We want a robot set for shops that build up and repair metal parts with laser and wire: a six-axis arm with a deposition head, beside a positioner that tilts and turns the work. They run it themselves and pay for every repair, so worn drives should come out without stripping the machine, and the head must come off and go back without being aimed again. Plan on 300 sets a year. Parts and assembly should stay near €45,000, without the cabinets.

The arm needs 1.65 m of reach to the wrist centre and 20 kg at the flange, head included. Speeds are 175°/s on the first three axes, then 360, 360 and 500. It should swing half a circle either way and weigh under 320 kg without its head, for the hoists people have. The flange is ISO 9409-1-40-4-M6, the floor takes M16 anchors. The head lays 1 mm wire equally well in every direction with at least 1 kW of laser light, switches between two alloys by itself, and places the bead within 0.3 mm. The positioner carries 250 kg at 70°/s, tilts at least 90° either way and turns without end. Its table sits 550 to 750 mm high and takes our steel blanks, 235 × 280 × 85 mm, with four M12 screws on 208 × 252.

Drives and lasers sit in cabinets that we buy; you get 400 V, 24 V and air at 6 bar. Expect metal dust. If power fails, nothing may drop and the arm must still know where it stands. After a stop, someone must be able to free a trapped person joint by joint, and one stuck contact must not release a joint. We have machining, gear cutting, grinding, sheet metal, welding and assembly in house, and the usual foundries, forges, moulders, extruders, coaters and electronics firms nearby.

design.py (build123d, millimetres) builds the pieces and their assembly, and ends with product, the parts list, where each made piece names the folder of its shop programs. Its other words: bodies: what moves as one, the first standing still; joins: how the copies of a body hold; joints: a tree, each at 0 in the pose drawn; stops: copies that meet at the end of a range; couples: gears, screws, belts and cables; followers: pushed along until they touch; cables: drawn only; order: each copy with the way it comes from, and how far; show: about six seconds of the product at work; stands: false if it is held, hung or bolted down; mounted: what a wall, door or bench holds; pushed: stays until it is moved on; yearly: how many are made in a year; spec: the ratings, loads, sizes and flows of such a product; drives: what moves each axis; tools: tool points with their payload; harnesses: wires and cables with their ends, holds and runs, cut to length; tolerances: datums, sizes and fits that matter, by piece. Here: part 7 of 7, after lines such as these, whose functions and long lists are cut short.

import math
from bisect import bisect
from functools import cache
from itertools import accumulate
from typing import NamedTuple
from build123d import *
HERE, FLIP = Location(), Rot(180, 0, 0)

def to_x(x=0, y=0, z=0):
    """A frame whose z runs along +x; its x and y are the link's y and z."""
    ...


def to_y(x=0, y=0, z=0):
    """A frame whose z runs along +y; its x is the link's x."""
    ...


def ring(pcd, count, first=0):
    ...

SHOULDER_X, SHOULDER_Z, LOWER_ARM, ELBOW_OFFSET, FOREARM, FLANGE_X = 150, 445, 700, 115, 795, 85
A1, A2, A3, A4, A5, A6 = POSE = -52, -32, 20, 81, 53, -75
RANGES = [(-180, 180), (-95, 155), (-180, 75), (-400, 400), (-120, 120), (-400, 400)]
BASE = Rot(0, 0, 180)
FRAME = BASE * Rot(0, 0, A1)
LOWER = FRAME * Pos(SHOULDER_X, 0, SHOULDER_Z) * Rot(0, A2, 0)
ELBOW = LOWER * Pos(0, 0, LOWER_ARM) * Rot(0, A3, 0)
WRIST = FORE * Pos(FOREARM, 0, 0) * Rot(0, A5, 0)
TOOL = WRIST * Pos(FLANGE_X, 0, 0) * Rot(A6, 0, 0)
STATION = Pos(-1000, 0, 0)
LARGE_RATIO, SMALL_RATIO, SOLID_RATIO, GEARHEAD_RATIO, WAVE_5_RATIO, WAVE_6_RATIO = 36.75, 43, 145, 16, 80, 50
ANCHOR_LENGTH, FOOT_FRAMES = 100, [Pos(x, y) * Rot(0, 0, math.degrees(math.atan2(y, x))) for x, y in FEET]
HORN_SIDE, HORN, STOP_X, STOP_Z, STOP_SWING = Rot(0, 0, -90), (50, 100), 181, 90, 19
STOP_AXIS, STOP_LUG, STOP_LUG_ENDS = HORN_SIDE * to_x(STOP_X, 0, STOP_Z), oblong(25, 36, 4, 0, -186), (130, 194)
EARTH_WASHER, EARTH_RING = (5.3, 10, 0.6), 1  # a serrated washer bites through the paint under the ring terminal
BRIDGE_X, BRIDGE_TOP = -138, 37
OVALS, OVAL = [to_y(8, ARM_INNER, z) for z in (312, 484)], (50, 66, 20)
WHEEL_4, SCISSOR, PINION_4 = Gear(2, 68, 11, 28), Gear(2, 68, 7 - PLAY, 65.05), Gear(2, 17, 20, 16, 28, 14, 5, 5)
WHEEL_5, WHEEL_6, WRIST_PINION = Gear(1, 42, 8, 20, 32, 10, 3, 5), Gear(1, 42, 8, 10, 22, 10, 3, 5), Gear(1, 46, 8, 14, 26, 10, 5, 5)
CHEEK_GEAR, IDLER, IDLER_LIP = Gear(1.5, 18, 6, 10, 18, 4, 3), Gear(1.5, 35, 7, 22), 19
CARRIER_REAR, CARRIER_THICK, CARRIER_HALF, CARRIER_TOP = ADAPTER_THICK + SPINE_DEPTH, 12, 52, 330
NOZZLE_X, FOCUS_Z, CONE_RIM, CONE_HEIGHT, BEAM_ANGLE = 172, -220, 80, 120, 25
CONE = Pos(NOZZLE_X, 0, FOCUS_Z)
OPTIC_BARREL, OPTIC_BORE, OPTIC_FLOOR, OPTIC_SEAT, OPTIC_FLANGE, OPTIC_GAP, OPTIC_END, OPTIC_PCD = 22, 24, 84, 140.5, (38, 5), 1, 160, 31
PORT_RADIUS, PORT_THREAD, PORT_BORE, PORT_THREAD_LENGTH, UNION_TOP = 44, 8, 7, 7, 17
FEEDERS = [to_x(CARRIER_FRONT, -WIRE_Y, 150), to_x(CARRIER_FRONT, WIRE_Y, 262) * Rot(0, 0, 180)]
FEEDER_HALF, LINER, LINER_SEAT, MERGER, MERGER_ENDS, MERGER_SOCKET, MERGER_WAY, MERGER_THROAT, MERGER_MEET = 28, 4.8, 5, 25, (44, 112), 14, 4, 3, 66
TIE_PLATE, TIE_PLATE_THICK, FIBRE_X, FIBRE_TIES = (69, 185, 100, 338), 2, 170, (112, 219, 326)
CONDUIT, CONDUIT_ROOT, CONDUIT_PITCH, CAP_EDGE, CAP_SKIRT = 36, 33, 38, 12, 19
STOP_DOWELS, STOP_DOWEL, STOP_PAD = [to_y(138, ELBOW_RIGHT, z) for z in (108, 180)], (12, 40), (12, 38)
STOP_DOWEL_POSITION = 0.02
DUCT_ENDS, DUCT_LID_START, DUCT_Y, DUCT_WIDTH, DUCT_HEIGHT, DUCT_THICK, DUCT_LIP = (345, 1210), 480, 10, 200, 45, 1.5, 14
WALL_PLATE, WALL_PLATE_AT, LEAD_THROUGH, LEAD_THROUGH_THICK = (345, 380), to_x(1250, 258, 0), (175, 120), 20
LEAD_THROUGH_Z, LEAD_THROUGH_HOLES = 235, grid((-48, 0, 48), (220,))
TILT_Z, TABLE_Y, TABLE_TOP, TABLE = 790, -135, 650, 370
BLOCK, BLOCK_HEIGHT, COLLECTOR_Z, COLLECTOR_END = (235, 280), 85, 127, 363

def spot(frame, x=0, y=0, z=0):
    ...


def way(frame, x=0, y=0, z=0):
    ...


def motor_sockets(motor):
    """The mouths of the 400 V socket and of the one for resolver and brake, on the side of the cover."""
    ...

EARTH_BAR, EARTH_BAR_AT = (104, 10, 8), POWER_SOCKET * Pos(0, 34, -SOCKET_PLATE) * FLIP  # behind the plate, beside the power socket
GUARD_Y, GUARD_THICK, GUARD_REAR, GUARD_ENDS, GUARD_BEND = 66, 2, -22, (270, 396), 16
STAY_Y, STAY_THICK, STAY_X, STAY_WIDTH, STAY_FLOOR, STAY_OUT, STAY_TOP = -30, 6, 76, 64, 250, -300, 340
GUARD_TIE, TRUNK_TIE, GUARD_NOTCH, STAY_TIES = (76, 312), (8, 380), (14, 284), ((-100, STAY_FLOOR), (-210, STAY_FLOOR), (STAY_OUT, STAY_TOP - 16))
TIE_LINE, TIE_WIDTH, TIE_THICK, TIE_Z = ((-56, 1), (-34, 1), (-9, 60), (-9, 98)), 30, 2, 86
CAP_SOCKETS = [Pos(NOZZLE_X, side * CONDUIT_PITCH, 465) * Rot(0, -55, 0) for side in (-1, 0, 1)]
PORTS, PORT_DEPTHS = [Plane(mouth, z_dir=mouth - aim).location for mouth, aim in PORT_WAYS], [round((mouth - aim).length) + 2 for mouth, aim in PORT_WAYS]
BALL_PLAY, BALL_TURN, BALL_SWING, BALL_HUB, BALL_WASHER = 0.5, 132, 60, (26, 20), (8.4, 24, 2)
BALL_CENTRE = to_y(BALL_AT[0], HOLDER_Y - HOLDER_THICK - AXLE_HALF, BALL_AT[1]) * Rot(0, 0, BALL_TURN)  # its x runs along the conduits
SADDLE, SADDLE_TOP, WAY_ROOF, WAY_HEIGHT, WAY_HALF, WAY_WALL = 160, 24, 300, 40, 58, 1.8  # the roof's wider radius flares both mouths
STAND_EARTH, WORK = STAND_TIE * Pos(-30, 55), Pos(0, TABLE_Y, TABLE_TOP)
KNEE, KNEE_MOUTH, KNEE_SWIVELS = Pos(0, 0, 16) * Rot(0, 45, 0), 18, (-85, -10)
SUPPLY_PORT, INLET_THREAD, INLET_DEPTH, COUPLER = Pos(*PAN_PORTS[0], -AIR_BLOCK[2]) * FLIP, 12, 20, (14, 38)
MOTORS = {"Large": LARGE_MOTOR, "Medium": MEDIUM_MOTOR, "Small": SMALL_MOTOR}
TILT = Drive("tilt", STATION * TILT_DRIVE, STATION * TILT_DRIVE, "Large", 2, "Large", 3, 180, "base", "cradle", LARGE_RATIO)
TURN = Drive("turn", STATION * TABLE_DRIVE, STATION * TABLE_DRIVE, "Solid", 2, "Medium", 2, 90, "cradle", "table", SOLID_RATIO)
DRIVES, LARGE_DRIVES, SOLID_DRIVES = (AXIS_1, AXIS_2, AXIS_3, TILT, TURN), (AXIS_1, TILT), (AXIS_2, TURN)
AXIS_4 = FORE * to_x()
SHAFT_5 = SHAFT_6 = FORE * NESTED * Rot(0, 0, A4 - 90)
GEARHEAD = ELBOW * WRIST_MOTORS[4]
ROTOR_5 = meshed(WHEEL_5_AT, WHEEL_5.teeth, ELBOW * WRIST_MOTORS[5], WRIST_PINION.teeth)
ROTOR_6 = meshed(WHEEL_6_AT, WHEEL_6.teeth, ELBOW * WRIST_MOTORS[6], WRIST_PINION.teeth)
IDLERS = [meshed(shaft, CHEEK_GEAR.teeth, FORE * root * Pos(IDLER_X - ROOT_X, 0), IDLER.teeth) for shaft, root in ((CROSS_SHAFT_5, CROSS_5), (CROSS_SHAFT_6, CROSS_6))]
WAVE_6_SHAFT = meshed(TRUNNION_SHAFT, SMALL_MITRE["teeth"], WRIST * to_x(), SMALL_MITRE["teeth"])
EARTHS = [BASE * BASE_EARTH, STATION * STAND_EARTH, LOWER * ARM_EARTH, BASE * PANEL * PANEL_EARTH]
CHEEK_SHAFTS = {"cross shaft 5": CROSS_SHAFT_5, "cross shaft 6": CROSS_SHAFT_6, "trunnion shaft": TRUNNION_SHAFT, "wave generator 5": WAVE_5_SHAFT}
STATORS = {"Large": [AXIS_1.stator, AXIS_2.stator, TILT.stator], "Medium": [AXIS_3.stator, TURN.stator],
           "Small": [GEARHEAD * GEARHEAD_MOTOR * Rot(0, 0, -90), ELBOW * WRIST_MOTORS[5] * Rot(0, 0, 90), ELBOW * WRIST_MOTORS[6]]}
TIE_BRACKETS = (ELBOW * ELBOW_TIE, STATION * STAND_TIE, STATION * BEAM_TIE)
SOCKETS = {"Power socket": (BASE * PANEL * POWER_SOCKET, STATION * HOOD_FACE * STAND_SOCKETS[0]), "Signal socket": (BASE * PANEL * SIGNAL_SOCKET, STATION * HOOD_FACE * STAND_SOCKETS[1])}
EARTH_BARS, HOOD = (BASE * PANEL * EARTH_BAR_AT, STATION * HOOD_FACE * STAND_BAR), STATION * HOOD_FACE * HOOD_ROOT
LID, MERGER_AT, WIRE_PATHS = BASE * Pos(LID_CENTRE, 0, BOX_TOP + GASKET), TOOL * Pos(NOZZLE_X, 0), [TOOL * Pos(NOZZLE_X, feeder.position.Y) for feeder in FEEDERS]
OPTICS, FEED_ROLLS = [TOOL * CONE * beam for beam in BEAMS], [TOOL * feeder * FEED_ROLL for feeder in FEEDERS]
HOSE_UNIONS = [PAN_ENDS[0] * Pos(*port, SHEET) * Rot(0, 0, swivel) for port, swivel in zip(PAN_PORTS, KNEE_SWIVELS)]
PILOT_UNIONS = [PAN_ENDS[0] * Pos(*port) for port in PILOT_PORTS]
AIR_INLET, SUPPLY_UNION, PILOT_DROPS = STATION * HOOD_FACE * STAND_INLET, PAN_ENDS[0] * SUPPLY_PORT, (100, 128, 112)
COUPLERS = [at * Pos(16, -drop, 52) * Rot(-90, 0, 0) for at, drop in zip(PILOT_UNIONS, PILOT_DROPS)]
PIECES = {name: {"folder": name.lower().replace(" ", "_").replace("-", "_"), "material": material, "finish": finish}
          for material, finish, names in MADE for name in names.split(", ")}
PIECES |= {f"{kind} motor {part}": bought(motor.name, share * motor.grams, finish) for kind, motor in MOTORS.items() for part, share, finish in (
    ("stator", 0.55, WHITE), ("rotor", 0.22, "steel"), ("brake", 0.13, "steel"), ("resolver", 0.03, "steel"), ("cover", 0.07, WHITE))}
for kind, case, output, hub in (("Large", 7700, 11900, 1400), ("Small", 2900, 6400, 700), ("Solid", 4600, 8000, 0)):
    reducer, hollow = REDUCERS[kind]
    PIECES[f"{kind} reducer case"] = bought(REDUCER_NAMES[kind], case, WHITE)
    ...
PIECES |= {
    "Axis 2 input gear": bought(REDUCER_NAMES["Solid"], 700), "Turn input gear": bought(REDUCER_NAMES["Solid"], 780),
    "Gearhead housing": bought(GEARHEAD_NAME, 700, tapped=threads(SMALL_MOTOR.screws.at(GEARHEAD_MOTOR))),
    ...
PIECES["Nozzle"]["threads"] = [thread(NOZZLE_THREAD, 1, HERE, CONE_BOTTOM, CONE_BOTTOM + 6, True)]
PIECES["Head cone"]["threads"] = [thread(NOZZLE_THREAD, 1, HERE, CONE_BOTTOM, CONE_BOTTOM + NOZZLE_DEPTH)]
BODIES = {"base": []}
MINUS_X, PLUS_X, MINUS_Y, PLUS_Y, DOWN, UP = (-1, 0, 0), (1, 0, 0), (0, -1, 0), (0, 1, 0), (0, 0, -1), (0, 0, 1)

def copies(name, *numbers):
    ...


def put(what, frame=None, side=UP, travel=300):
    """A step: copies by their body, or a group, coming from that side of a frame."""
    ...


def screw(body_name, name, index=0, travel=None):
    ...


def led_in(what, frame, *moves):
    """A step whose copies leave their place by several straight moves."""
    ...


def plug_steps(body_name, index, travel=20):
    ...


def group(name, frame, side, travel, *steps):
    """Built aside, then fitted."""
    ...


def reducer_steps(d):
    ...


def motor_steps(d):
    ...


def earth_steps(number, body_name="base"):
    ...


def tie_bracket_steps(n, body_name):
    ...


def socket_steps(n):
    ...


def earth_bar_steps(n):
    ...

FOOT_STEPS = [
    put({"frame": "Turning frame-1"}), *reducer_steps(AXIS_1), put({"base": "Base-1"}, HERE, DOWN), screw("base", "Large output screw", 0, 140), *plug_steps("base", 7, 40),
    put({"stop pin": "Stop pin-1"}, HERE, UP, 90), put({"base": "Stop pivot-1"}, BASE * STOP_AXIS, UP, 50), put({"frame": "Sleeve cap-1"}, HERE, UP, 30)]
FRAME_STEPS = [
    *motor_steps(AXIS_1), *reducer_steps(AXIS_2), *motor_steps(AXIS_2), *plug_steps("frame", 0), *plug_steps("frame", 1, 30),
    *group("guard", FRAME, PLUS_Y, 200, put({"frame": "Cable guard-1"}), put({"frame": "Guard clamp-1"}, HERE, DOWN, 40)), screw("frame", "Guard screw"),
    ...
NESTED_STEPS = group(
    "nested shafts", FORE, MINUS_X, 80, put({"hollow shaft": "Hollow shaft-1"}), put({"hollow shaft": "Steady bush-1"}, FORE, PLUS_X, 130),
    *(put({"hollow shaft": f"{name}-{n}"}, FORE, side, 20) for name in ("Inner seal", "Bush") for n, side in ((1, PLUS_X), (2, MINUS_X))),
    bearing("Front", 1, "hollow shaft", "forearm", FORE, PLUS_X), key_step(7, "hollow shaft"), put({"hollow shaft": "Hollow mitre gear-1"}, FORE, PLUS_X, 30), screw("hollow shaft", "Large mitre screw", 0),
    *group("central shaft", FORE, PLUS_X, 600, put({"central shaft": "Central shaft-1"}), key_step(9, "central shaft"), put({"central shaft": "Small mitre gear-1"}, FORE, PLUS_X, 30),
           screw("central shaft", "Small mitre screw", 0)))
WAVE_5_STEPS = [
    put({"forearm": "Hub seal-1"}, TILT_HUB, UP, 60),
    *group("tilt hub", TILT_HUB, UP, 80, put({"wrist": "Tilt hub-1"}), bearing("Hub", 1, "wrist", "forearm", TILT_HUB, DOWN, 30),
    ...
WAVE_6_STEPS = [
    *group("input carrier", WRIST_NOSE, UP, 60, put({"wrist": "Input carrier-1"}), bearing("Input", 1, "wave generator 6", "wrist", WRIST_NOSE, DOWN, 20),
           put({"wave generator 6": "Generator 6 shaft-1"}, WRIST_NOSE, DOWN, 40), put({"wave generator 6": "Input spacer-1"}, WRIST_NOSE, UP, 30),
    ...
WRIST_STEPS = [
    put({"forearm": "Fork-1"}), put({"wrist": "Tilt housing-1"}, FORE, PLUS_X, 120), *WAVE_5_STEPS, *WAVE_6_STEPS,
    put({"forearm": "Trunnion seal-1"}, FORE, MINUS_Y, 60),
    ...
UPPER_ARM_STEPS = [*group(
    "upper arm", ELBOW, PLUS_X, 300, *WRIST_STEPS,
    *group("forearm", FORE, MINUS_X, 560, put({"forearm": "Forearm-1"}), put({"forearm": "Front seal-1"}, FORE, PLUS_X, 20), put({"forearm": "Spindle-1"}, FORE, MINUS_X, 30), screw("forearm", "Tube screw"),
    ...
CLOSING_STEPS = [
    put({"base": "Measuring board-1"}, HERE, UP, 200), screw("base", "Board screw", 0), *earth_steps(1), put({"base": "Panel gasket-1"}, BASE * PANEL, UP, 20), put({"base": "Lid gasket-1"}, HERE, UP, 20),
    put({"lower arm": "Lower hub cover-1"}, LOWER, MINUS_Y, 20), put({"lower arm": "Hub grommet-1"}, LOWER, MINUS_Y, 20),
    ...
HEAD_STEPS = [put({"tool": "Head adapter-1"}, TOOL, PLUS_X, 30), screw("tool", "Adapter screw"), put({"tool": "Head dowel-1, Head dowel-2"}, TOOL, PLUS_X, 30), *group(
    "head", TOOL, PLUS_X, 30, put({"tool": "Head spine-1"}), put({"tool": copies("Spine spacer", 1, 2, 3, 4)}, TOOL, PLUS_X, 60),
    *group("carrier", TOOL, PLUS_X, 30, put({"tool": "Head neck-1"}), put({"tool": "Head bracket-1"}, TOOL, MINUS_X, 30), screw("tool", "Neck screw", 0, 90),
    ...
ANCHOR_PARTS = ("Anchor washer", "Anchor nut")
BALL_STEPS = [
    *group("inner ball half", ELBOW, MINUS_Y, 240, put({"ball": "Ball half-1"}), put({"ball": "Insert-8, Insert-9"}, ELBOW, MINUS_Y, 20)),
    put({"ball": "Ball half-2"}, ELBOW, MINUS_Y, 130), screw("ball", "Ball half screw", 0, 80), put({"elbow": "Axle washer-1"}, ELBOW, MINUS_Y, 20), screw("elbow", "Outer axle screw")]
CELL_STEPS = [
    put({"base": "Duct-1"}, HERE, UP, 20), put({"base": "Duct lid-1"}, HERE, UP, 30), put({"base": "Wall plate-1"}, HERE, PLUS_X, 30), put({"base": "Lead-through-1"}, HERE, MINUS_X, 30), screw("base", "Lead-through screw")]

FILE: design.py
POSITIONER_STEPS = [
    *group("pedestal", HERE, UP, 120, put({"base": "Floor plate-1"}), put({"base": "Side wall-1, Side wall-2"}, HERE, UP, 30), put({"base": "Rear wall-1"}, HERE, PLUS_Y, 60), put({"base": "Pedestal top-1"}, HERE, UP, 30)),
    *(put({"base": copies(name, 4, 5, 6, 7)}, HERE, UP, 150) for name in ANCHOR_PARTS),
    put({"base": "Tilt stand-1"}, HERE, UP, 30), screw("base", "Stand screw"), screw("base", "Blanking plug"), screw("base", "Stand stopper"),
    *(screw("base", "Stand spare screw", n) for n in (0, 1)), *reducer_steps(TILT), *motor_steps(TILT), *tie_bracket_steps(2, "base"), *plug_steps("base", 5), *plug_steps("base", 8), *earth_steps(2),
    *(put({"base": name}, HERE, PLUS_Y, 260) for name in ("Stand gasket-1", "Stand plate-1")), screw("base", "Stand plate screw"), *earth_bar_steps(2), put({"base": "Air inlet-1"}, HERE, PLUS_Y, 40),
    *group("cradle", HERE, MINUS_Y, 60, put({"cradle": "Cradle beam-1"}), put({"cradle": "Cradle back-1"}, HERE, PLUS_Y, 30), screw("cradle", "Beam screw", 0, 90), *reducer_steps(TURN), *motor_steps(TURN),
           *plug_steps("cradle", 6), *tie_bracket_steps(3, "cradle")), screw("cradle", "Large output screw", 1, 80),
    *socket_steps(2), put({"base": "Hood gasket-1"}, HERE, PLUS_Y, 260),
    *group("hood", HERE, PLUS_Y, 260, put({"base": "Hood flange-1"}), put({"base": "Motor hood-1"}, HERE, PLUS_Y, 30), put({"base": "Hood floor-1"}, HERE, DOWN, 30), put({"base": "Hood end-1"}, HERE, PLUS_Y, 30)),
    screw("base", "Hood screw"), put({"base": "Release box-1"}, HERE, UP, 60), screw("base", "Release box screw"),
    put({"cradle": "Back cover-1"}, HERE, MINUS_Y, 30), screw("cradle", "Back cover screw"), put({"cradle": "Front cover-1"}, HERE, MINUS_Y, 30), screw("cradle", "Front cover screw"),
    *group("pan", HERE, DOWN, 120, put({"cradle": "Belly plate-1"}), put({"cradle": "Motor pan-1"}, HERE, DOWN, 30), put({"cradle": "Pan front-1, Pan rear-1"}, HERE, DOWN, 120),
           {"group": "air block", "steps": [put({"cradle": "Air block-1"}), screw("cradle", "Gallery plug"), put({"cradle": "Supply union-1"}, HERE, PLUS_Y, 20)]},
           led_in("@air block", HERE, (0, 20, 0), (0, 0, 80)),
           put({"cradle": "Hose union-1, Hose union-2"}, HERE, MINUS_Y, 20), put({"cradle": copies("Pilot union", 1, 2, 3)}, HERE, MINUS_Y, 20)), screw("cradle", "Belly screw"),
    put({f"coupler {n}": f"Pilot coupler-{n}" for n in (1, 2, 3)}, HERE, DOWN, 20),
    put({"table": "Table-1"}, HERE, UP, 30), screw("table", "Table screw", 0, 40), put({"table": "Build plate-1"}, HERE, UP, 30), screw("table", "Build plate screw"), put({"table": "Manifold-1"}, HERE, UP, 30)]
ORDER = [put({"base": copies("Anchor", *range(1, 8))}), *group("arm", HERE, UP, 150, *FOOT_STEPS, *FRAME_STEPS, *UPPER_ARM_STEPS, *CLOSING_STEPS),
         *(led_in({"base": f"{name}-{n}"}, BASE * foot, (0, 0, ANCHOR_LENGTH), (150, 0, 0)) for name in ANCHOR_PARTS for n, foot in enumerate(FOOT_FRAMES, 1)),
         *HEAD_STEPS, *BALL_STEPS, *CELL_STEPS, *POSITIONER_STEPS]


# ---- Motion ----
def hinge(name, on, moves, frame, limits=None, pose=0):
    return {"name": name, "type": "hinge", "on": on, "moves": moves, "at": spot(frame), "axis": way(frame, z=1), **({"range": [limit - pose for limit in limits]} if limits else {})}


def couple(follows, drive, ratio, follower, driver, unit=False):
    return {"follows": follows, "drive": drive, "ratio": ratio, "between": [follower, driver], **({"unit": True} if unit else {})}


def drive(joint, kind, number, rated, peak, speed, also=None):
    return {"joint": joint, "by": [f"{kind} motor stator-{number}", f"{kind} motor rotor-{number}"], "rated": rated, "peak": peak, "speed": speed, "brake": True, **({"with": also} if also else {})}


LINKS = ("base", "frame", "lower arm", "elbow", "forearm", "wrist", "tool")
AXES = (FRAME, LOWER * to_y(), ELBOW * to_y(), AXIS_4, WRIST * to_y(), TOOL * to_x())
# The ranges are the bare arm's. With the head on, the controller keeps axis 5 clear of the adapter and axes 4 and 6 within the conduits' slack
JOINTS = [hinge(f"axis {n + 1}", *LINKS[n:n + 2], AXES[n], RANGES[n], pose) for n, pose in enumerate(POSE)]
JOINTS += [hinge("tilt", "base", "cradle", TILT.at, (-180, 180)), hinge("turn", "cradle", "table", TURN.at)]  # nothing passes through the table's axis, so it turns without end
JOINTS += [{"name": f"coupler {n}", "type": "ball", "on": "cradle", "moves": f"coupler {n}", "at": spot(at), "axis": way(at, z=1), "slack": True} for n, at in enumerate(COUPLERS, 1)]  # each dangles on its hose
JOINTS += [hinge("stop pin", "base", "stop pin", BASE * STOP_AXIS, (-STOP_SWING, STOP_SWING), STOP_SWING), hinge("ball", "elbow", "ball", ELBOW * BALL_CENTRE, (-BALL_SWING, BALL_SWING)) | {"holds_by": "load"},
           *(hinge(f"feed {n}", "tool", f"feed roll {n}", at) for n, at in enumerate(FEED_ROLLS, 1))]
SHAFTS = [("gearhead shaft", "elbow", GEARHEAD), ("axis 4 rotor", "elbow", GEARHEAD), ("axis 5 rotor", "elbow", ROTOR_5), ("axis 6 rotor", "elbow", ROTOR_6),
          ("hollow shaft", "forearm", SHAFT_5), ("central shaft", "forearm", SHAFT_6), ("wave generator 6", "wrist", WAVE_6_SHAFT),
          *((f"idler {axis}", "forearm", at) for axis, at in enumerate(IDLERS, 5)),
          *((name, "forearm" if name.startswith("cross") else "wrist", at) for name, at in CHEEK_SHAFTS.items())]
# The wrist is coupled: the train of axis 5 also turns with axis 4, that of axis 6 with axes 4 and 5. Each couple names its own axis only
COUPLES = [
    couple("gearhead shaft", "axis 4", -WHEEL_4.teeth / PINION_4.teeth, "Axis 4 pinion-1", "Axis 4 wheel-1"),
    couple("axis 4 rotor", "gearhead shaft", GEARHEAD_RATIO, "Gearhead input-1", "Gearhead output-1", True),
    # Its bearings are in the tilt housing, against which it makes one turn more than against the fork
    couple("wave generator 5", "axis 5", -WAVE_5_RATIO - 1, "Wave 5 generator-1", "Wave 5 flexspline-1", True),
    couple("idler 5", "wave generator 5", -CHEEK_GEAR.teeth / IDLER.teeth * WAVE_5_RATIO / (WAVE_5_RATIO + 1), "Cheek idler-1", "Cheek gear-4"),
    couple("cross shaft 5", "idler 5", -IDLER.teeth / CHEEK_GEAR.teeth, "Cheek gear-1", "Cheek idler-1"),
    couple("hollow shaft", "cross shaft 5", -1, "Hollow mitre gear-1", "Large mitre gear-1"),
    couple("axis 5 rotor", "hollow shaft", WHEEL_5.teeth / WRIST_PINION.teeth, "Wrist pinion-1", "Axis 5 wheel-1"),
    couple("wave generator 6", "axis 6", -WAVE_6_RATIO, "Wave 6 generator-1", "Wave 6 flexspline-1", True),
    couple("trunnion shaft", "wave generator 6", -1, "Small mitre gear-3", "Small mitre gear-4"),
    couple("idler 6", "trunnion shaft", -CHEEK_GEAR.teeth / IDLER.teeth, "Cheek idler-2", "Cheek gear-3"),
    couple("cross shaft 6", "idler 6", -IDLER.teeth / CHEEK_GEAR.teeth, "Cheek gear-2", "Cheek idler-2"),
    couple("central shaft", "cross shaft 6", -1, "Small mitre gear-1", "Small mitre gear-2"),
    couple("axis 6 rotor", "central shaft", WHEEL_6.teeth / WRIST_PINION.teeth, "Wrist pinion-2", "Axis 6 wheel-1")]
for d in DRIVES:
    rotor, wheel, output = f"{d.joint} rotor", f"{d.joint} wheel", f"{d.kind} reducer output-{d.number}"
    SHAFTS.append((rotor, d.housing, d.rotor * FLIP))
    if d.hollow:
        SHAFTS.append((wheel, d.housing, d.at))
        COUPLES += [couple(wheel, d.joint, d.ratio, f"{d.kind} reducer input-{d.number}", output, True),
                    couple(rotor, wheel, -d.hollow.wheel.teeth / d.hollow.pinion.teeth, f"{d.kind} pinion-{d.number}", f"{d.kind} centre wheel-{d.number}")]
    else:
        COUPLES.append(couple(rotor, d.joint, d.ratio, f"{d.joint.capitalize()} input gear-1", output, True))
JOINTS += [hinge(name, on, name, at) for name, on, at in SHAFTS]


def seated(name, number, shaft, housing):
    return [[f"{name} bearing inner ring-{number}", shaft, "press"], [f"{name} bearing outer ring-{number}", housing, "press"]]


# The manifold isn't welded on but grown on its plate, bead by bead
WELDS = [*(("Floor plate-1", wall) for wall in ("Side wall-1", "Side wall-2", "Rear wall-1")), *(("Pedestal top-1", wall) for wall in ("Side wall-1", "Side wall-2", "Rear wall-1")),
         ("Rear wall-1", "Side wall-1"), ("Rear wall-1", "Side wall-2"), ("Motor hood-1", "Hood floor-1"),
         *((side, end) for side in ("Motor hood-1", "Hood floor-1") for end in ("Hood flange-1", "Hood end-1")),
         *(("Belly plate-1", side) for side in ("Motor pan-1", "Pan front-1", "Pan rear-1")), ("Motor pan-1", "Pan front-1"), ("Motor pan-1", "Pan rear-1"), ("Manifold-1", "Build plate-1")]
PRESS_FITS = [*((f"Insert-{n}", piece) for piece, numbers in (("Cap cover-1", (1, 2)), ("Head cap-1", range(3, 8)), ("Ball half-1", (8, 9))) for n in numbers),
              *((f"Standoff-{n}", "Base lid-1") for n in range(1, 7)), ("Flange dowel-1", "Tool flange-1"), ("Stop pivot-1", "Base-1"),
              *(pair for n in (1, 2) for pair in ((f"Case dowel-{n}", "Gear case-1"), (f"Head dowel-{n}", "Head adapter-1"), (f"Inner seal-{n}", "Hollow shaft-1"),
                                                    (f"Stop dowel-{n}", "Elbow housing-1"))),
              *((f"Wheel dowel-{n}", "Spindle-1") for n in (1, 2, 3)), ("Damper pin-1", "Lower arm-1"), ("Sleeve cap-1", "Turning frame-1"),
              ("Short feeder liner-1", "Feeder body-1"), ("Long feeder liner-1", "Feeder body-2"), ("Rear seal-1", "Spindle-1"), ("Front seal-1", "Forearm-1"), ("Trunnion seal-1", "Fork-1"),
              ("Large sleeve seal-1", "Turning frame-1"), ("Large sleeve seal-2", "Tilt stand-1"), ("Small sleeve seal-1", "Elbow housing-1"), ("Spindle seal-1", "Gear case-1"),
              ("Guard clamp-1", "Cable guard-1"), ("Bush-1", "Hollow shaft-1"), ("Bush-2", "Hollow shaft-1"), ("Steady bush-1", "Hollow shaft-1"),
              ("Scissor pin-1", "Axis 4 wheel-1"), ("Hub seal-1", "Fork-1"), ("Flange seal-1", "Nose cap-1"), *((f"Cheek dowel-{n}", "Fork-1") for n in range(1, 5)),
              *((f"Idler axle-{n}", f"Cheek cover-{n}") for n in (1, 2))]
JOINS = [*([*pair, "weld"] for pair in WELDS), *([*pair, "press"] for pair in PRESS_FITS), ["Duct lid-1", "Duct-1", "rests"],
         *seated("Main", 1, "Spindle-1", "Gear case-1"), *seated("Main", 2, "Spindle-1", "Gear case-1"), *seated("Rear", 1, "Hollow shaft-1", "Spindle-1"),
         *seated("Front", 1, "Hollow shaft-1", "Fork-1"), *seated("Trunnion", 1, "Trunnion-1", "Fork-1"), *seated("Hub", 1, "Tilt hub-1", "Fork-1"),
         *seated("Roller", 1, "Tool flange-1", "Wrist nose-1"), *seated("Cross", 7, "Generator 5 shaft-1", "Tilt housing-1"), *seated("Cross", 8, "Generator 5 shaft-1", "Tilt hub-1"),
         *(join for n in (1, 2) for join in (*seated("Input", n, "Generator 6 shaft-1", "Input carrier-1"), *seated("Cross", 8 + n, f"Idler axle-{n}", f"Cheek idler-{n}"))),
         *(join for n, pair in enumerate((("Short cross shaft-1", "Cartridge-1"), ("Long cross shaft-1", "Cartridge-2"), ("Long cross shaft-2", "Trunnion-1"))) for k in (1, 2)
           for join in seated("Cross", 2 * n + k, *pair))]


# Supply, all from the cabinet through the floor cables:
#   400 V three-phase from one drive for each axis, 9 A (axes 1, 2, tilt), 3.6 A (axis 3, turn), 1.2 A (axes 4 to 6), three times that at the peak:
#       power socket -> arm or positioner harness -> motor. It shares no plug with the 24 V. The cabinet's two contactors feed the drives and BRAKE.
#       Its stop button has the drives halt the arm and hold it until the brakes are in, and then opens both (stop category 1).
#   PE: the power socket's leading contact -> earth bar, on bare metal of the plate -> every motor, and an earth screw in the base, in the lower arm and on the tilt stand.
#       Frame, elbow and cradle are bonded by their motors' machined flanges.
#   BRAKE, 24 V 5 A, of which the arm takes 3: signal socket -> a 4 A fuse on the brake board -> 1.5 A for each brake. The positioner's two take 1.3 A from a 2 A fuse in the cabinet.
#       A suppressor across each coil clamps at 50 V, so that the brake is in 0.03 s after its supply is cut.
#   RELEASE, 24 V 2 A: signal socket -> a 1 A fuse on the brake board -> the enabling button's contact -> the contact of a brake's button -> its coil.
#       CHECK returns what lies between the two contacts: if either one sticks it goes high, and the cabinet stops and won't start.
#       The positioner's release box is wired alike, with a CHECK of its own, by one of the floor cables; the cabinet joins each button's contact to its brake's lead.
#   SCREEN: each pair's drain wire -> its own pin on the measuring board -> earth bar; on the positioner -> signal socket -> cabinet. At the motor it ends on a blind pin.
#   +24V logic, 0.2 A: signal socket -> fuse -> measuring board, which makes 5 V, excites and reads the arm's six resolvers and reports over RS-422.
#       Without it, a lithium cell feeds processor, amplifier and selectors, which go on counting turns in short bursts. The positioner's two resolvers go to the cabinet.
#   The head's feeders (24 V, 1.3 A each), their sensors' cables and its six fibres come from the laser cabinet through the conduits, as do wire, argon and cooling water.
#   Air for fixtures, 6 bar: inlet in the stand's plate -> hose through the tilt axis -> air block -> blue hose -> gallery -> three pilot lines.
#   The cabinets, the positioner's floor cables and the cell's guard, which keeps people from the moving links and the beams, are left out.
LOADS = {"Large": ("AWG16", 9, 0.8), "Medium": ("AWG20", 3.6, 0.5), "Small": ("AWG22", 1.2, 0.3)}
ARM_MOTORS = {"1": ("Large", 1), "2": ("Large", 2), "3": ("Medium", 1), "4": ("Small", 1), "5": ("Small", 2), "6": ("Small", 3)}
POSITIONER_MOTORS = {"tilt": ("Large", 3), "turn": ("Medium", 2)}
RESOLVER_PAIRS = ((("EXC", "red"), ("GND", "black")), (("SIN", "yellow"), ("VREF", "blue")), (("COS", "white"), ("VREF", "brown")))


def motor_ends(motors, exits, threaded=()):
    ends = {}
    for axis, (kind, number) in motors.items():
        plugs = ("M12 power 4", "M12 12") if kind == "Large" else ("Mini-Fit 2x2", "Micro-Fit 2x6")
        for use, plug, mouth in zip(("power", "resolver"), plugs, motor_sockets(MOTORS[kind])):
            at = STATORS[kind][number - 1] * mouth
            ends[f"{use} {axis}"] = {"on": f"{kind} motor cover-{number}", "by": plug, "at": spot(at), "out": way(at, z=1), "row": way(at, x=1) if kind == "Large" else way(at, y=1), "keyed": f"key code of {use} {axis}",
                                     **({"exit": exits[axis]} if axis in exits else {}), **({"fitted_in_place": True} if axis in threaded else {})}
    return ends


def contacts(copy, at, pins):
    """Crimped wire ends that are pushed into a socket's insert from behind, or clamped in a bar."""
    return {"on": copy, "by": "ferrule", "at": spot(at), "out": way(at, z=1), "row": way(at, x=1), "pins": {name: spot(at, *p) for name, p in pins.items()}}


def pin_field(count, columns, pitch):
    rows = math.ceil(count / columns)
    return {str(k + 1): ((k % columns - (columns - 1) / 2) * pitch, (k // columns - (rows - 1) / 2) * pitch) for k in range(count)}


def power_ends(number, phases, earths):
    return {"power": contacts(f"Power socket-{number}", SOCKETS["Power socket"][number - 1] * Pos(0, 0, -14) * FLIP, pin_field(phases, 6, 7) | {"PE": (34, 0)}),
            "bar": contacts(f"Earth bar-{number}", EARTH_BARS[number - 1] * Pos(0, 0, EARTH_BAR[2]), pin_field(earths, earths, 8))}


def signal_end(number, pins):
    return contacts(f"Signal socket-{number}", SOCKETS["Signal socket"][number - 1] * Pos(0, 0, -12) * FLIP, pin_field(pins, math.ceil(math.sqrt(pins)), 3))


def earth(number, out):
    frame = EARTHS[number - 1]
    return {"on": f"Earth screw-{number}", "by": "ring M5", "at": spot(frame, z=EARTH_WASHER[2]), "out": list(out), "row": way(frame, z=1)}


def fitting(copy, frame, mouth):
    return {"on": copy, "by": "fitting", "at": spot(frame, z=mouth), "out": way(frame, z=1)}


def hold(frame, point, along, tie=None):
    return {**({"tie": tie} if tie else {}), "at": spot(frame, *point), "along": way(frame, *along)}


def led(frame, *points):
    return [spot(frame, *point) for point in points]


def motor_wires(motors, brake_pins):
    wires = [["PE", "power.PE", "bar.1", "AWG14 PTFE green-yellow"], ["PE", "bar.2", "earth.1", "AWG14 PTFE green-yellow"]]
    for k, (axis, (kind, _)) in enumerate(motors.items()):
        size, amps, brake_amps = LOADS[kind]
        wires += [[net + axis, f"power.{3 * k + pin}", f"power {axis}.{pin}", f"{size} PTFE flex {colour}", amps] for pin, (net, colour) in enumerate((("U", "black"), ("V", "brown"), ("W", "grey")), 1)]
        plus, minus = brake_pins(k)
        wires += [["PE", f"bar.{k + 3}", f"power {axis}.4", f"{size} PTFE flex green-yellow"],
                  [f"BRAKE{axis}", plus, f"resolver {axis}.7", "AWG22 PTFE flex red", brake_amps], ["0V", minus, f"resolver {axis}.8", "AWG22 PTFE flex blue", brake_amps]]
    return wires


def resolver_cables(axis, end, first):
    """Three thin screened pairs, which bear about 900 degrees of twist a metre; each takes three pins at the near end, the third for its drain wire."""
    return [{"kind": "1x2x0.08 screened robot cable with drain wire", "d": 2, "from": end, "to": f"resolver {axis}",
             "cores": [*([net + axis * (net in ("SIN", "COS")), str(first + 3 * n + k), str(2 * n + k + 1), colour, 0.02] for k, (net, colour) in enumerate(pair)),
                       ["SCREEN", str(first + 3 * n + 2), str(9 + n), "clear", 0]]} for n, pair in enumerate(RESOLVER_PAIRS)]


def grey(*via):
    return {"via": list(via), "cover": "grey sleeve"}


def tied(*via):
    return {"via": list(via), "cover": "ties"}


STAY_LIFT, TRUNK_LIFT = STAY_THICK / 2 + 6.5, 8.5
# All wires climb axis 1 as one trunk, loose in a braid and laid straight with the axis at zero. 310 of it lie along the axis, so each end of travel twists it 580 degrees a metre
ARM_HARNESS = {
    "name": "Arm harness", "after": "Hub grommet-1",
    "ends": {**power_ends(1, 18, 10), "earth": earth(1, MINUS_Y), "arm earth": earth(3, way(LOWER, *DOWN)), "brake out": {"board": "Brake board-1", "ref": "J2"},
             "axes 1-3": {"board": "Measuring board-1", "ref": "J1"}, "axes 4-6": {"board": "Measuring board-1", "ref": "J2"},
             **motor_ends(ARM_MOTORS, {"1": way(FRAME, 0.85, 0, -0.53), "2": way(FRAME, 0, -0.87, -0.5)}, "3456")},
    "holds": {"split": hold(BASE, (-188, 0, 62), PLUS_X), "bridge": hold(BASE, (BRIDGE_X, 0, BRIDGE_TOP + TRUNK_LIFT), PLUS_X, "Base-1"),
              "trunk": hold(FRAME, (GUARD_REAR + GUARD_THICK / 2 + TRUNK_LIFT, *TRUNK_TIE), UP, "Cable guard-1"),
              "notch": hold(FRAME, (GUARD_NOTCH[0], GUARD_Y + 1, GUARD_NOTCH[1]), PLUS_Y) | {"by": "Guard clamp-1"}, "guard": hold(FRAME, (GUARD_TIE[0], GUARD_Y + 8, GUARD_TIE[1]), UP, "Cable guard-1"),
              **{name: hold(FRAME, (STAY_X, y, z + STAY_LIFT), MINUS_Y, "Harness stay-1") for name, (y, z) in zip(("stay in", "stay"), STAY_TIES)},
              "stay out": hold(FRAME, (STAY_X, STAY_OUT + STAY_LIFT, STAY_TIES[2][1]), UP, "Harness stay-1"),
              **{f"oval {n}": hold(LOWER * oval, (0, 0, -44), MINUS_Y, f"Oval cap-{n}") | {"after": f"Oval cap-{n}"} for n, oval in enumerate(OVALS, 1)},
              "elbow": hold(TIE_BRACKETS[0], (-1.5, 0, TIE_Z), UP, "Tie bracket-1"), "fan": hold(ELBOW, (-40, 100, 95), UP)},
    "runs": [*([end, length, "split"] for end, length in (("power", 135), ("bar", 145), ("brake out", 100), ("axes 1-3", 95), ("axes 4-6", 80), ("earth", 70))),
             ["split", 62, "bridge"], {"via": ["bridge", 470, *led(BASE, (-85, 0, 30), (-32, 0, 28), (-3, 0, 70), (0, 0, 170)), *led(FRAME, (0, 0, 244)), "trunk"], "cover": "grey braid"},
             grey("trunk", 225, *led(FRAME, (-10, 24, 414), (0, 50, 395), (12, 42, 340), (14, 38, 305)), "notch"),
             grey("notch", 305, *led(FRAME, (-12, 108, 268), (0, 146, 240), (55, 142, 232), (92, 108, 256)), "guard"),
             *(grey("guard", length, *led(FRAME, point), end) for end, length, point in (
                 ("power 1", 255, (20, 92, 395)), ("resolver 1", 230, (10, 108, 405)), ("power 2", 285, (66, 160, 375)), ("resolver 2", 265, (56, 160, 365)))),
             grey("trunk", 330, *led(FRAME, (-4, 16, 418), (16, 24, 405), (24, 12, 360), (22, -8, 318), (26, -40, 284), (56, -66, 272)), "stay in"),
             grey("stay in", 112, "stay", 120, "stay out"),
             grey("stay out", 550, *led(FRAME, (100, -292, 405), (140, -266, 442), (SHOULDER_X, -222, SHOULDER_Z)), *led(LOWER, (0, -180, 25), (4, -166, 130)), "oval 1"),
             grey("oval 1", 180, "oval 2"), ["oval 2", 165, "arm earth"],
             grey("oval 2", 465, *led(LOWER, (2, -180, 620), (0, -184, 678), (0, -140, LOWER_ARM)), *led(ELBOW, (0, -30, 0)), "elbow"), grey("elbow", 135, *led(ELBOW, (-14, 108, 25)), "fan"),
             *(tied("fan", length, *led(ELBOW, *points), f"{use} {axis}") for use in ("power", "resolver") for axis, length, points in (
                 ("3", 275, [(-10, 118, 175), (50, 122, 120)]), ("4", 120, []), ("5", 290, [(-70, 40, 160), (-70, -15, 150), (-30, -45, 192)]), ("6", 195, [(-25, 95, 165), (10, 118, 150)])))],
    "wires": [*motor_wires(ARM_MOTORS, lambda k: (f"brake out.{k + 1}", f"brake out.{k + 7}")), ["PE", "bar.9", "arm earth.1", "AWG16 PTFE flex green-yellow"],
              ["PE>SCREEN", "bar.10", "axes 1-3.28", "AWG22 PTFE green-yellow"]],
    "cables": [cable for k, axis in enumerate(ARM_MOTORS) for cable in resolver_cables(axis, ("axes 1-3", "axes 4-6")[k // 3], k % 3 * 9 + 1)]}
LINK_HARNESS = {
    "name": "Signal harness", "after": "Hub grommet-1",
    "ends": {"signal": signal_end(1, 11), "board": {"board": "Measuring board-1", "ref": "J3"}, "brake in": {"board": "Brake board-1", "ref": "J1"}},
    "runs": [["signal", 130, "board"], ["signal", 190, "brake in"]],
    "wires": [[net, f"signal.{pin + 7}", f"brake in.{pin}", f"AWG20 PTFE {colour}", amps] for pin, (net, colour, amps) in enumerate(
        (("BRAKE", "red", 3), ("RELEASE", "orange", 1), ("0V", "blue", 3), ("CHECK", "violet", 0.01)), 1)],
    "cables": [{"kind": "3x2x0.14 screened cable with drain wire", "d": 4, "from": "signal", "to": "board", "cores": [[net, str(pin), str(pin), colour, amps] for pin, (net, colour, amps) in enumerate(
        (("+24V", "red", 0.2), ("GND", "black", 0.2), ("RX+", "yellow", 0.02), ("RX-", "green", 0.02), ("TX+", "white", 0.02), ("TX-", "brown", 0.02), ("SCREEN", "clear", 0)), 1)]}]}

POSITIONER_HARNESS = {
    "name": "Positioner harness", "after": "@cradle",
    "ends": {**power_ends(2, 6, 4), "signal": signal_end(2, 22), "earth": earth(2, UP), **motor_ends(POSITIONER_MOTORS, {}),
             "air in": fitting("Air inlet-1", AIR_INLET * FLIP, INLET_DEPTH), "air out": fitting("Supply union-1", SUPPLY_UNION, UNION_TOP)},
    "holds": {"split": hold(STATION, (0, 600, TILT_Z + 28), MINUS_Y), "stand": hold(TIE_BRACKETS[1], (-3.5, 0, TIE_Z), DOWN, "Tie bracket-2"),
              "beam": hold(TIE_BRACKETS[2], (-3.5, 0, TIE_Z), PLUS_Y, "Tie bracket-3")},
    "runs": [*(grey(end, 410, *led(STATION, (side * 70, 410, 600), (side * 88, 430, 645), (side * 84, 475, 695), (side * 70, 555, 785), (side * 30, 622, 820)), "split") for end, side in (("power", -1), ("signal", 1))),
             tied("bar", 210, *led(STATION, (0, 560, 872), (0, 630, 850)), "split"), ["earth", 235, *led(STATION, (-55, 490, 855), (-28, 615, 845)), "split"], ["split", 66, "stand"],
             *(tied("split", 130, f"{use} tilt") for use in ("power", "resolver")),
             grey("stand", 725, *led(STATION, (0, 400, TILT_Z), (0, 312, TILT_Z - 2), (0, 277, 745), (0, 277, 570), (0, 245, 512), (0, 170, 470)), "beam"),
             *(tied("beam", 230, *led(STATION, (0, 10, 445), (0, -35, 385)), f"{use} turn") for use in ("power", "resolver")),
             ["air in", 455, *led(STATION, (50, 402, 580), (98, 412, 622), (98, 470, 690), (86, 555, 790), (38, 634, 832)), "split"],
             ["beam", 300, *led(STATION, (-16, 20, 432), (-50, -70, 392)), "air out"]],
    "wires": motor_wires(POSITIONER_MOTORS, lambda k: (f"signal.{19 + 2 * k}", f"signal.{20 + 2 * k}")),
    "cables": [cable for k, axis in enumerate(POSITIONER_MOTORS) for cable in resolver_cables(axis, "signal", 9 * k + 1)]
    + [{"kind": "blue PU hose 6x4", "d": 6, "from": "air in", "to": "air out"}]}
BONDING_LEAD = {
    "name": "Bonding lead", "after": "Duct-1", "ends": {"robot": earth(4, DOWN) | {"on": "Connector plate-1"}, "cabinet": {"by": "open", "at": [DUCT_ENDS[1], 72, 4], "out": list(MINUS_X)}},
    "runs": [["robot", 965, [320, 84, 55], [DUCT_LID_START - 60, 80, 16], [DUCT_LID_START + 60, 74, 8], "cabinet"]], "wires": [["PE", "robot.1", "cabinet.1", "6 mm2 green-yellow"]]}


def floor_cable(name, plug, rated, height, kind, d, amps, y, length):
    mouth = SOCKETS[name][0] * Pos(0, 0, height)
    return {"name": f"{name} floor cable", "after": "Duct-1",
            "ends": {"robot": {"on": f"{name}-1", "by": plug, "at": spot(mouth), "out": way(mouth, z=1), "row": way(mouth, x=1), "amps": rated},
                     "cabinet": {"by": "open", "at": [DUCT_ENDS[1], y, d / 2 + 2], "out": list(MINUS_X)}},
            "runs": [["robot", length, [DUCT_LID_START + 60, y, d / 2 + 12], "cabinet"]], "cables": [{"kind": kind, "d": d, "from": "robot", "to": "cabinet", "amps": amps}]}


def fibre_harness(name, numbers, hoses, side, socket):
    """Three fibres rise from their optics, with the hoses of that side, along a tie plate into a conduit."""
    fibres = {f"laser {n}": {"on": f"Focusing optic-{n}", "by": "fitting", "at": spot(OPTICS[n - 1], z=OPTIC_END), "out": way(OPTICS[n - 1], z=1)} for n in numbers}
    unions = {use: {"on": f"Head union-{n}", "by": "fitting", "at": spot(TOOL * CONE * PORTS[n - 1], z=UNION_TOP), "out": way(TOOL * PORTS[n - 1], z=1)} for use, n in hoses.items()}
    holds = {f"tie {n}": hold(TOOL, (FIBRE_X, side * (CARRIER_HALF - 7), z), UP, f"Tie plate-{1 + (side > 0)}") for n, z in enumerate(FIBRE_TIES, 1)}
    apart = FIBRE_TIES[1] - FIBRE_TIES[0] + 1
    return {"name": name, "after": "Tie plate-2", "ends": fibres | unions | {"conduit": conduit_end(socket)}, "holds": holds,
            "runs": [*([end, 205, "tie 1"] for end in fibres), *([end, 185, "tie 1"] for end in unions), ["tie 1", apart, "tie 2", apart, "tie 3", 165, "conduit"]],
            "cables": [*({"kind": "black fibre", "d": 4, "from": end, "to": "conduit"} for end in fibres), *({"kind": "black PU hose 6x4", "d": 6, "from": end, "to": "conduit"} for end in unions)]}


def conduit_end(socket, x=0, y=0):
    return {"by": "open", "body": "tool", "at": spot(TOOL * socket, x, y, 10), "out": way(TOOL * socket, z=-1)}


def inlet_liner(n, length):
    """Leads a wire from the middle conduit into its feeder."""
    inlet = WIRE_PATHS[n - 1] * Pos(0, 0, FEEDERS[n - 1].position.Z + FEEDER_HALF)
    return {"name": f"Inlet liner {n}", "after": "Tie plate-2",
            "ends": {"feeder": {"on": f"Feeder body-{n}", "by": "fitting", "at": spot(inlet), "out": way(inlet, z=1)}, "conduit": conduit_end(CAP_SOCKETS[1], -4, FEEDERS[n - 1].position.Y)},
            "runs": [["feeder", length, "conduit"]], "cables": [{"kind": "white PTFE hose 4x2", "d": 4, "from": "feeder", "to": "conduit"}]}


FEEDER_SIGNALS = (("SENSE+", "red"), ("SENSE-", "blue"), ("A", "white"), ("B", "brown"), ("INLET", "yellow"), ("OUTLET", "green"), ("FORCE", "grey"), ("SCREEN", "clear"))
FEEDER_HARNESS = {
    "name": "Feeder leads", "after": "Tie plate-2",
    "ends": {**{f"feeder {n}": {"on": f"Feeder body-{n}", "by": "lead", "at": spot(TOOL * at, 8, 0, 30), "out": way(TOOL * at, x=1), "row": way(TOOL * at, y=1)} for n, at in enumerate(FEEDERS, 1)},
             "conduit": conduit_end(CAP_SOCKETS[1], 8)},
    "holds": {"join": hold(TOOL, (125, -20, 345), UP)},
    "runs": [["feeder 1", 240, *led(TOOL, (120, 22, 190), (135, -20, 225)), "join"], ["feeder 2", 100, "join"], ["join", 165, "conduit"]],
    "wires": [[f"FEED{n}{pole}", f"feeder {n}.{pin}", f"conduit.{2 * n + pin - 2}", f"AWG22 {colour}", 1.3] for n in (1, 2) for pin, pole, colour in ((1, "+", "red"), (2, "-", "black"))],
    "cables": [{"kind": "7x0.08 screened robot cable", "d": 3.5, "from": f"feeder {n}", "to": "conduit",
                "cores": [[f"{net}{n}", str(3 + k), str(8 * n - 3 + k), colour, 0.05] for k, (net, colour) in enumerate(FEEDER_SIGNALS)]} for n in (1, 2)]}
HOSE_LOOP = ((-47, -356, 340), (-47, -473, 286), (59, -517, 336), (178, -477, 345), (157, -367, 367), (59, -288, 400))
HOSE = {
    "name": "Air hose", "ends": {f"union {n}": fitting(f"Hose union-{n}", at * KNEE, KNEE_MOUTH) for n, at in enumerate(HOSE_UNIONS, 1)},
    "runs": [["union 1", 870, *led(STATION, *HOSE_LOOP), "union 2"]],
    "cables": [{"kind": "blue PU hose 10x7", "d": 10, "from": "union 1", "to": "union 2"}]}
PILOT_LINES = [{"name": f"Pilot line {n}", "ends": {"union": fitting(f"Pilot union-{n}", at, UNION_TOP), "coupler": fitting(f"Pilot coupler-{n}", COUPLERS[n - 1], 0)},
                "runs": [["union", PILOT_DROPS[n - 1] + 22, "coupler"]], "cables": [{"kind": "grey PU hose 6x4", "d": 6, "from": "union", "to": "coupler"}]} for n, at in enumerate(PILOT_UNIONS, 1)]
HARNESSES = [ARM_HARNESS, LINK_HARNESS, POSITIONER_HARNESS, FEEDER_HARNESS, HOSE, *PILOT_LINES, BONDING_LEAD, inlet_liner(1, 320), inlet_liner(2, 200),
             fibre_harness("Left fibres", (1, 2, 3), {"water in": 1, "water out": 2}, 1, CAP_SOCKETS[2]), fibre_harness("Right fibres", (4, 5, 6), {"argon": 3}, -1, CAP_SOCKETS[0]),
             floor_cable("Power socket", "heavy-duty 32", 16, 28, "19x1.5 screened motor cable", 18, 9, -38, 835), floor_cable("Signal socket", "M23 26", 7, 20, "10x0.75 screened cable", 10, 3, 55, 870)]


def conduit(lane, wall_hole, arch, slack):
    """A protective conduit from the head's cap through the ball, with its slack on the floor."""
    head, bend = TOOL * CAP_SOCKETS[lane], ELBOW * BALL_CENTRE * Pos(0, SADDLE_TOP - SADDLE, (lane - 1) * CONDUIT_PITCH)
    saddle = [bend * Rot(0, 0, turn) * Pos(0, SADDLE + WAY_HEIGHT / 2) for turn in (36, 0, -36)]
    stops = [("tool", spot(head, z=12)), *zip(("tool", "forearm", "elbow"), arch), *(("ball", spot(at)) for at in saddle),
             *(("base", p) for p in slack), ("base", spot(WALL_PLATE_AT, *LEAD_THROUGH_HOLES[wall_hole]))]
    points = [Vector(p) for _, p in stops]
    ways = {0: way(head, z=1), **{k: way(at, x=1) for k, at in enumerate(saddle, len(arch) + 1)}, len(stops) - 1: list(PLUS_X)}
    return {"d": CONDUIT, "finish": "black rubber", "through": [
        [on, list(p), ways.get(k) or [round(v, 3) for v in ((points[k + 1] - points[k]).normalized() + (points[k] - points[k - 1]).normalized()).normalized()]] for k, (on, p) in enumerate(stops)]}


CONDUITS = [
    conduit(0, 2, [(-400, 450, 1832), (-90, 350, 1680), (185, 225, 1478)],
            [(478, -60, 860), (525, -215, 440), (610, -330, 130), (590, -520, 60), (670, -540, 60), (700, -340, 60), (540, -150, 20), (300, -210, 20), (220, -420, 20), (290, -595, 58), (480, -580, 58),
             (640, -450, 20), (700, -220, 58), (740, 90, 130), (1000, 290, 200)]),
    conduit(1, 1, [(-410, 414, 1824), (-120, 320, 1600), (140, 200, 1440)],
            [(428, -90, 865), (300, -215, 490), (160, -270, 230), (120, -340, 80), (140, -505, 20), (260, -670, 20), (460, -710, 20), (670, -625, 20), (800, -400, 30), (810, -150, 70), (840, 30, 130),
             (1020, 200, 160)]),
    conduit(2, 0, [(-415, 377, 1820), (-136, 282, 1575), (115, 168, 1422)],
            [(400, -125, 860), (300, -262, 510), (195, -310, 270), (170, -360, 90), (190, -535, 22), (330, -640, 20), (520, -635, 20), (700, -510, 20), (750, -320, 20), (765, -100, 75), (800, 70, 140),
             (1010, 170, 205)])]


def over(x, y, z):
    """The arm's joints when the head stands upright with its focus at a point of the station."""
    x, y, z = spot(STATION, x, y, z)
    out, up, upper = math.hypot(x, y) - NOZZLE_X - FLANGE_X - SHOULDER_X, z - FOCUS_Z - SHOULDER_Z, math.hypot(FOREARM, ELBOW_OFFSET)
    span = math.hypot(out, up)
    lean = math.atan2(out, up) - math.acos((LOWER_ARM ** 2 + span ** 2 - upper ** 2) / (2 * LOWER_ARM * span))
    pitch = math.atan2(ELBOW_OFFSET, FOREARM) - math.atan2(up - LOWER_ARM * math.cos(lean), out - LOWER_ARM * math.sin(lean))
    angles = (math.atan2(-y, -x), lean, pitch - lean, 0, -pitch, 0)
    return {f"axis {n}": round(math.degrees(angle) - pose, 1) for n, (angle, pose) in enumerate(zip(angles, POSE), 1)}


MOUTH_X, MOUTH_Z = TILT_Z - TABLE_TOP - BLOCK_HEIGHT - COLLECTOR_Z, TILT_Z + COLLECTOR_END + 2
SHOW = [{"move": over(150, TABLE_Y, 1080), "seconds": 1.1}, {"move": over(150, TABLE_Y, 916), "seconds": 0.4}, {"move": {"turn": 360, "feed 1": 480}, "seconds": 1.6, "steady": True},
        {"move": over(MOUTH_X, TABLE_Y, MOUTH_Z + 90), "seconds": 0.5}, {"move": {"tilt": -90}, "seconds": 0.7},
        *({"move": over(MOUTH_X + x, TABLE_Y + y, MOUTH_Z) | {"feed 2": 60 * k}, "seconds": 0.2, "steady": True} for k, (x, y) in enumerate(ring(58, 5, 0) + ring(58, 1, 0))),
        {"move": over(MOUTH_X, TABLE_Y, MOUTH_Z + 90) | {"tilt": -60}, "seconds": 0.4}, {"move": {f"axis {n}": 0 for n in range(1, 7)} | {"tilt": 0}, "seconds": 1}]

UNION_MOUTHS = [spot(TOOL * CONE * port, z=UNION_TOP - 2) for port in PORTS]

product = {
    "name": "Six-axis arm with laser deposition head and two-axis positioner",
    "yearly": 300,
    "pieces": PIECES,
    "bodies": BODIES,
    "joins": JOINS,
    "joints": JOINTS,
    "couples": COUPLES,
    "stops": [{"joint": "stop pin", "at": at, "between": ["Stop pin-1", "Base-1"]} for at in (-2 * STOP_SWING, 0)],
    "followers": [{"joint": "stop pin", "between": ["Stop pin-1", "Turning frame-1"], "pushed": True}],
    # Torques are the motor's after the losses, or the reducer's limit where that is lower. The motor of axis 6 also turns with axis 4; one joint is named
    "drives": [drive("axis 1", "Large", 1, 980, 2450, 175), drive("axis 2", "Large", 2, 1225, 3060, 175), drive("axis 3", "Medium", 1, 465, 1225, 175),
               drive("axis 4", "Small", 1, 70, 200, 360), drive("axis 5", "Small", 2, 44, 96, 360, "axis 4"), drive("axis 6", "Small", 3, 21, 44, 500, "axis 5"),
               drive("tilt", "Large", 3, 980, 2450, 70), drive("turn", "Medium", 2, 460, 1390, 70),
               *({"joint": f"feed {n}", "by": [f"Feeder body-{n}", f"Feed roll-{n}"], "rated": 3, "peak": 6, "speed": 330} for n in (1, 2))],
    "tools": [{"on": "Tool flange-1", "at": spot(TOOL), "payload_kg": 20}, {"on": "Table-1", "at": spot(STATION * WORK), "payload_kg": 250}],
    # Both dowels of the stop block take the buffers' blow, so neither stands in a slot: their holes are reamed in one set-up and held closely
    "tolerances": {piece: {"features": [{"at": spot(at, z=side), "position": STOP_DOWEL_POSITION} for at in STOP_DOWELS]} for piece, side in (("Elbow housing", 1), ("Stop block", -1))},
    "order": ORDER,
    "harnesses": HARNESSES,
    "cables": CONDUITS,
    "stands": False,
    "mounted": [*copies("Anchor", *range(1, 8)), "Base-1", "Floor plate-1", "Duct-1", "Wall plate-1"],
    "show": SHOW,
    "spec": {"grams": 272000 + 15500 + 470000 + 60000,
             "flows": [{"of": "water", "bar": 4, "in": UNION_MOUTHS[0], "out": UNION_MOUTHS[1], "bore": 3.5},
                       {"of": "argon gas", "bar": 0.5, "in": UNION_MOUTHS[2], "out": spot(TOOL * CONE, 4.5, 0, 9), "bore": 3}]},
}
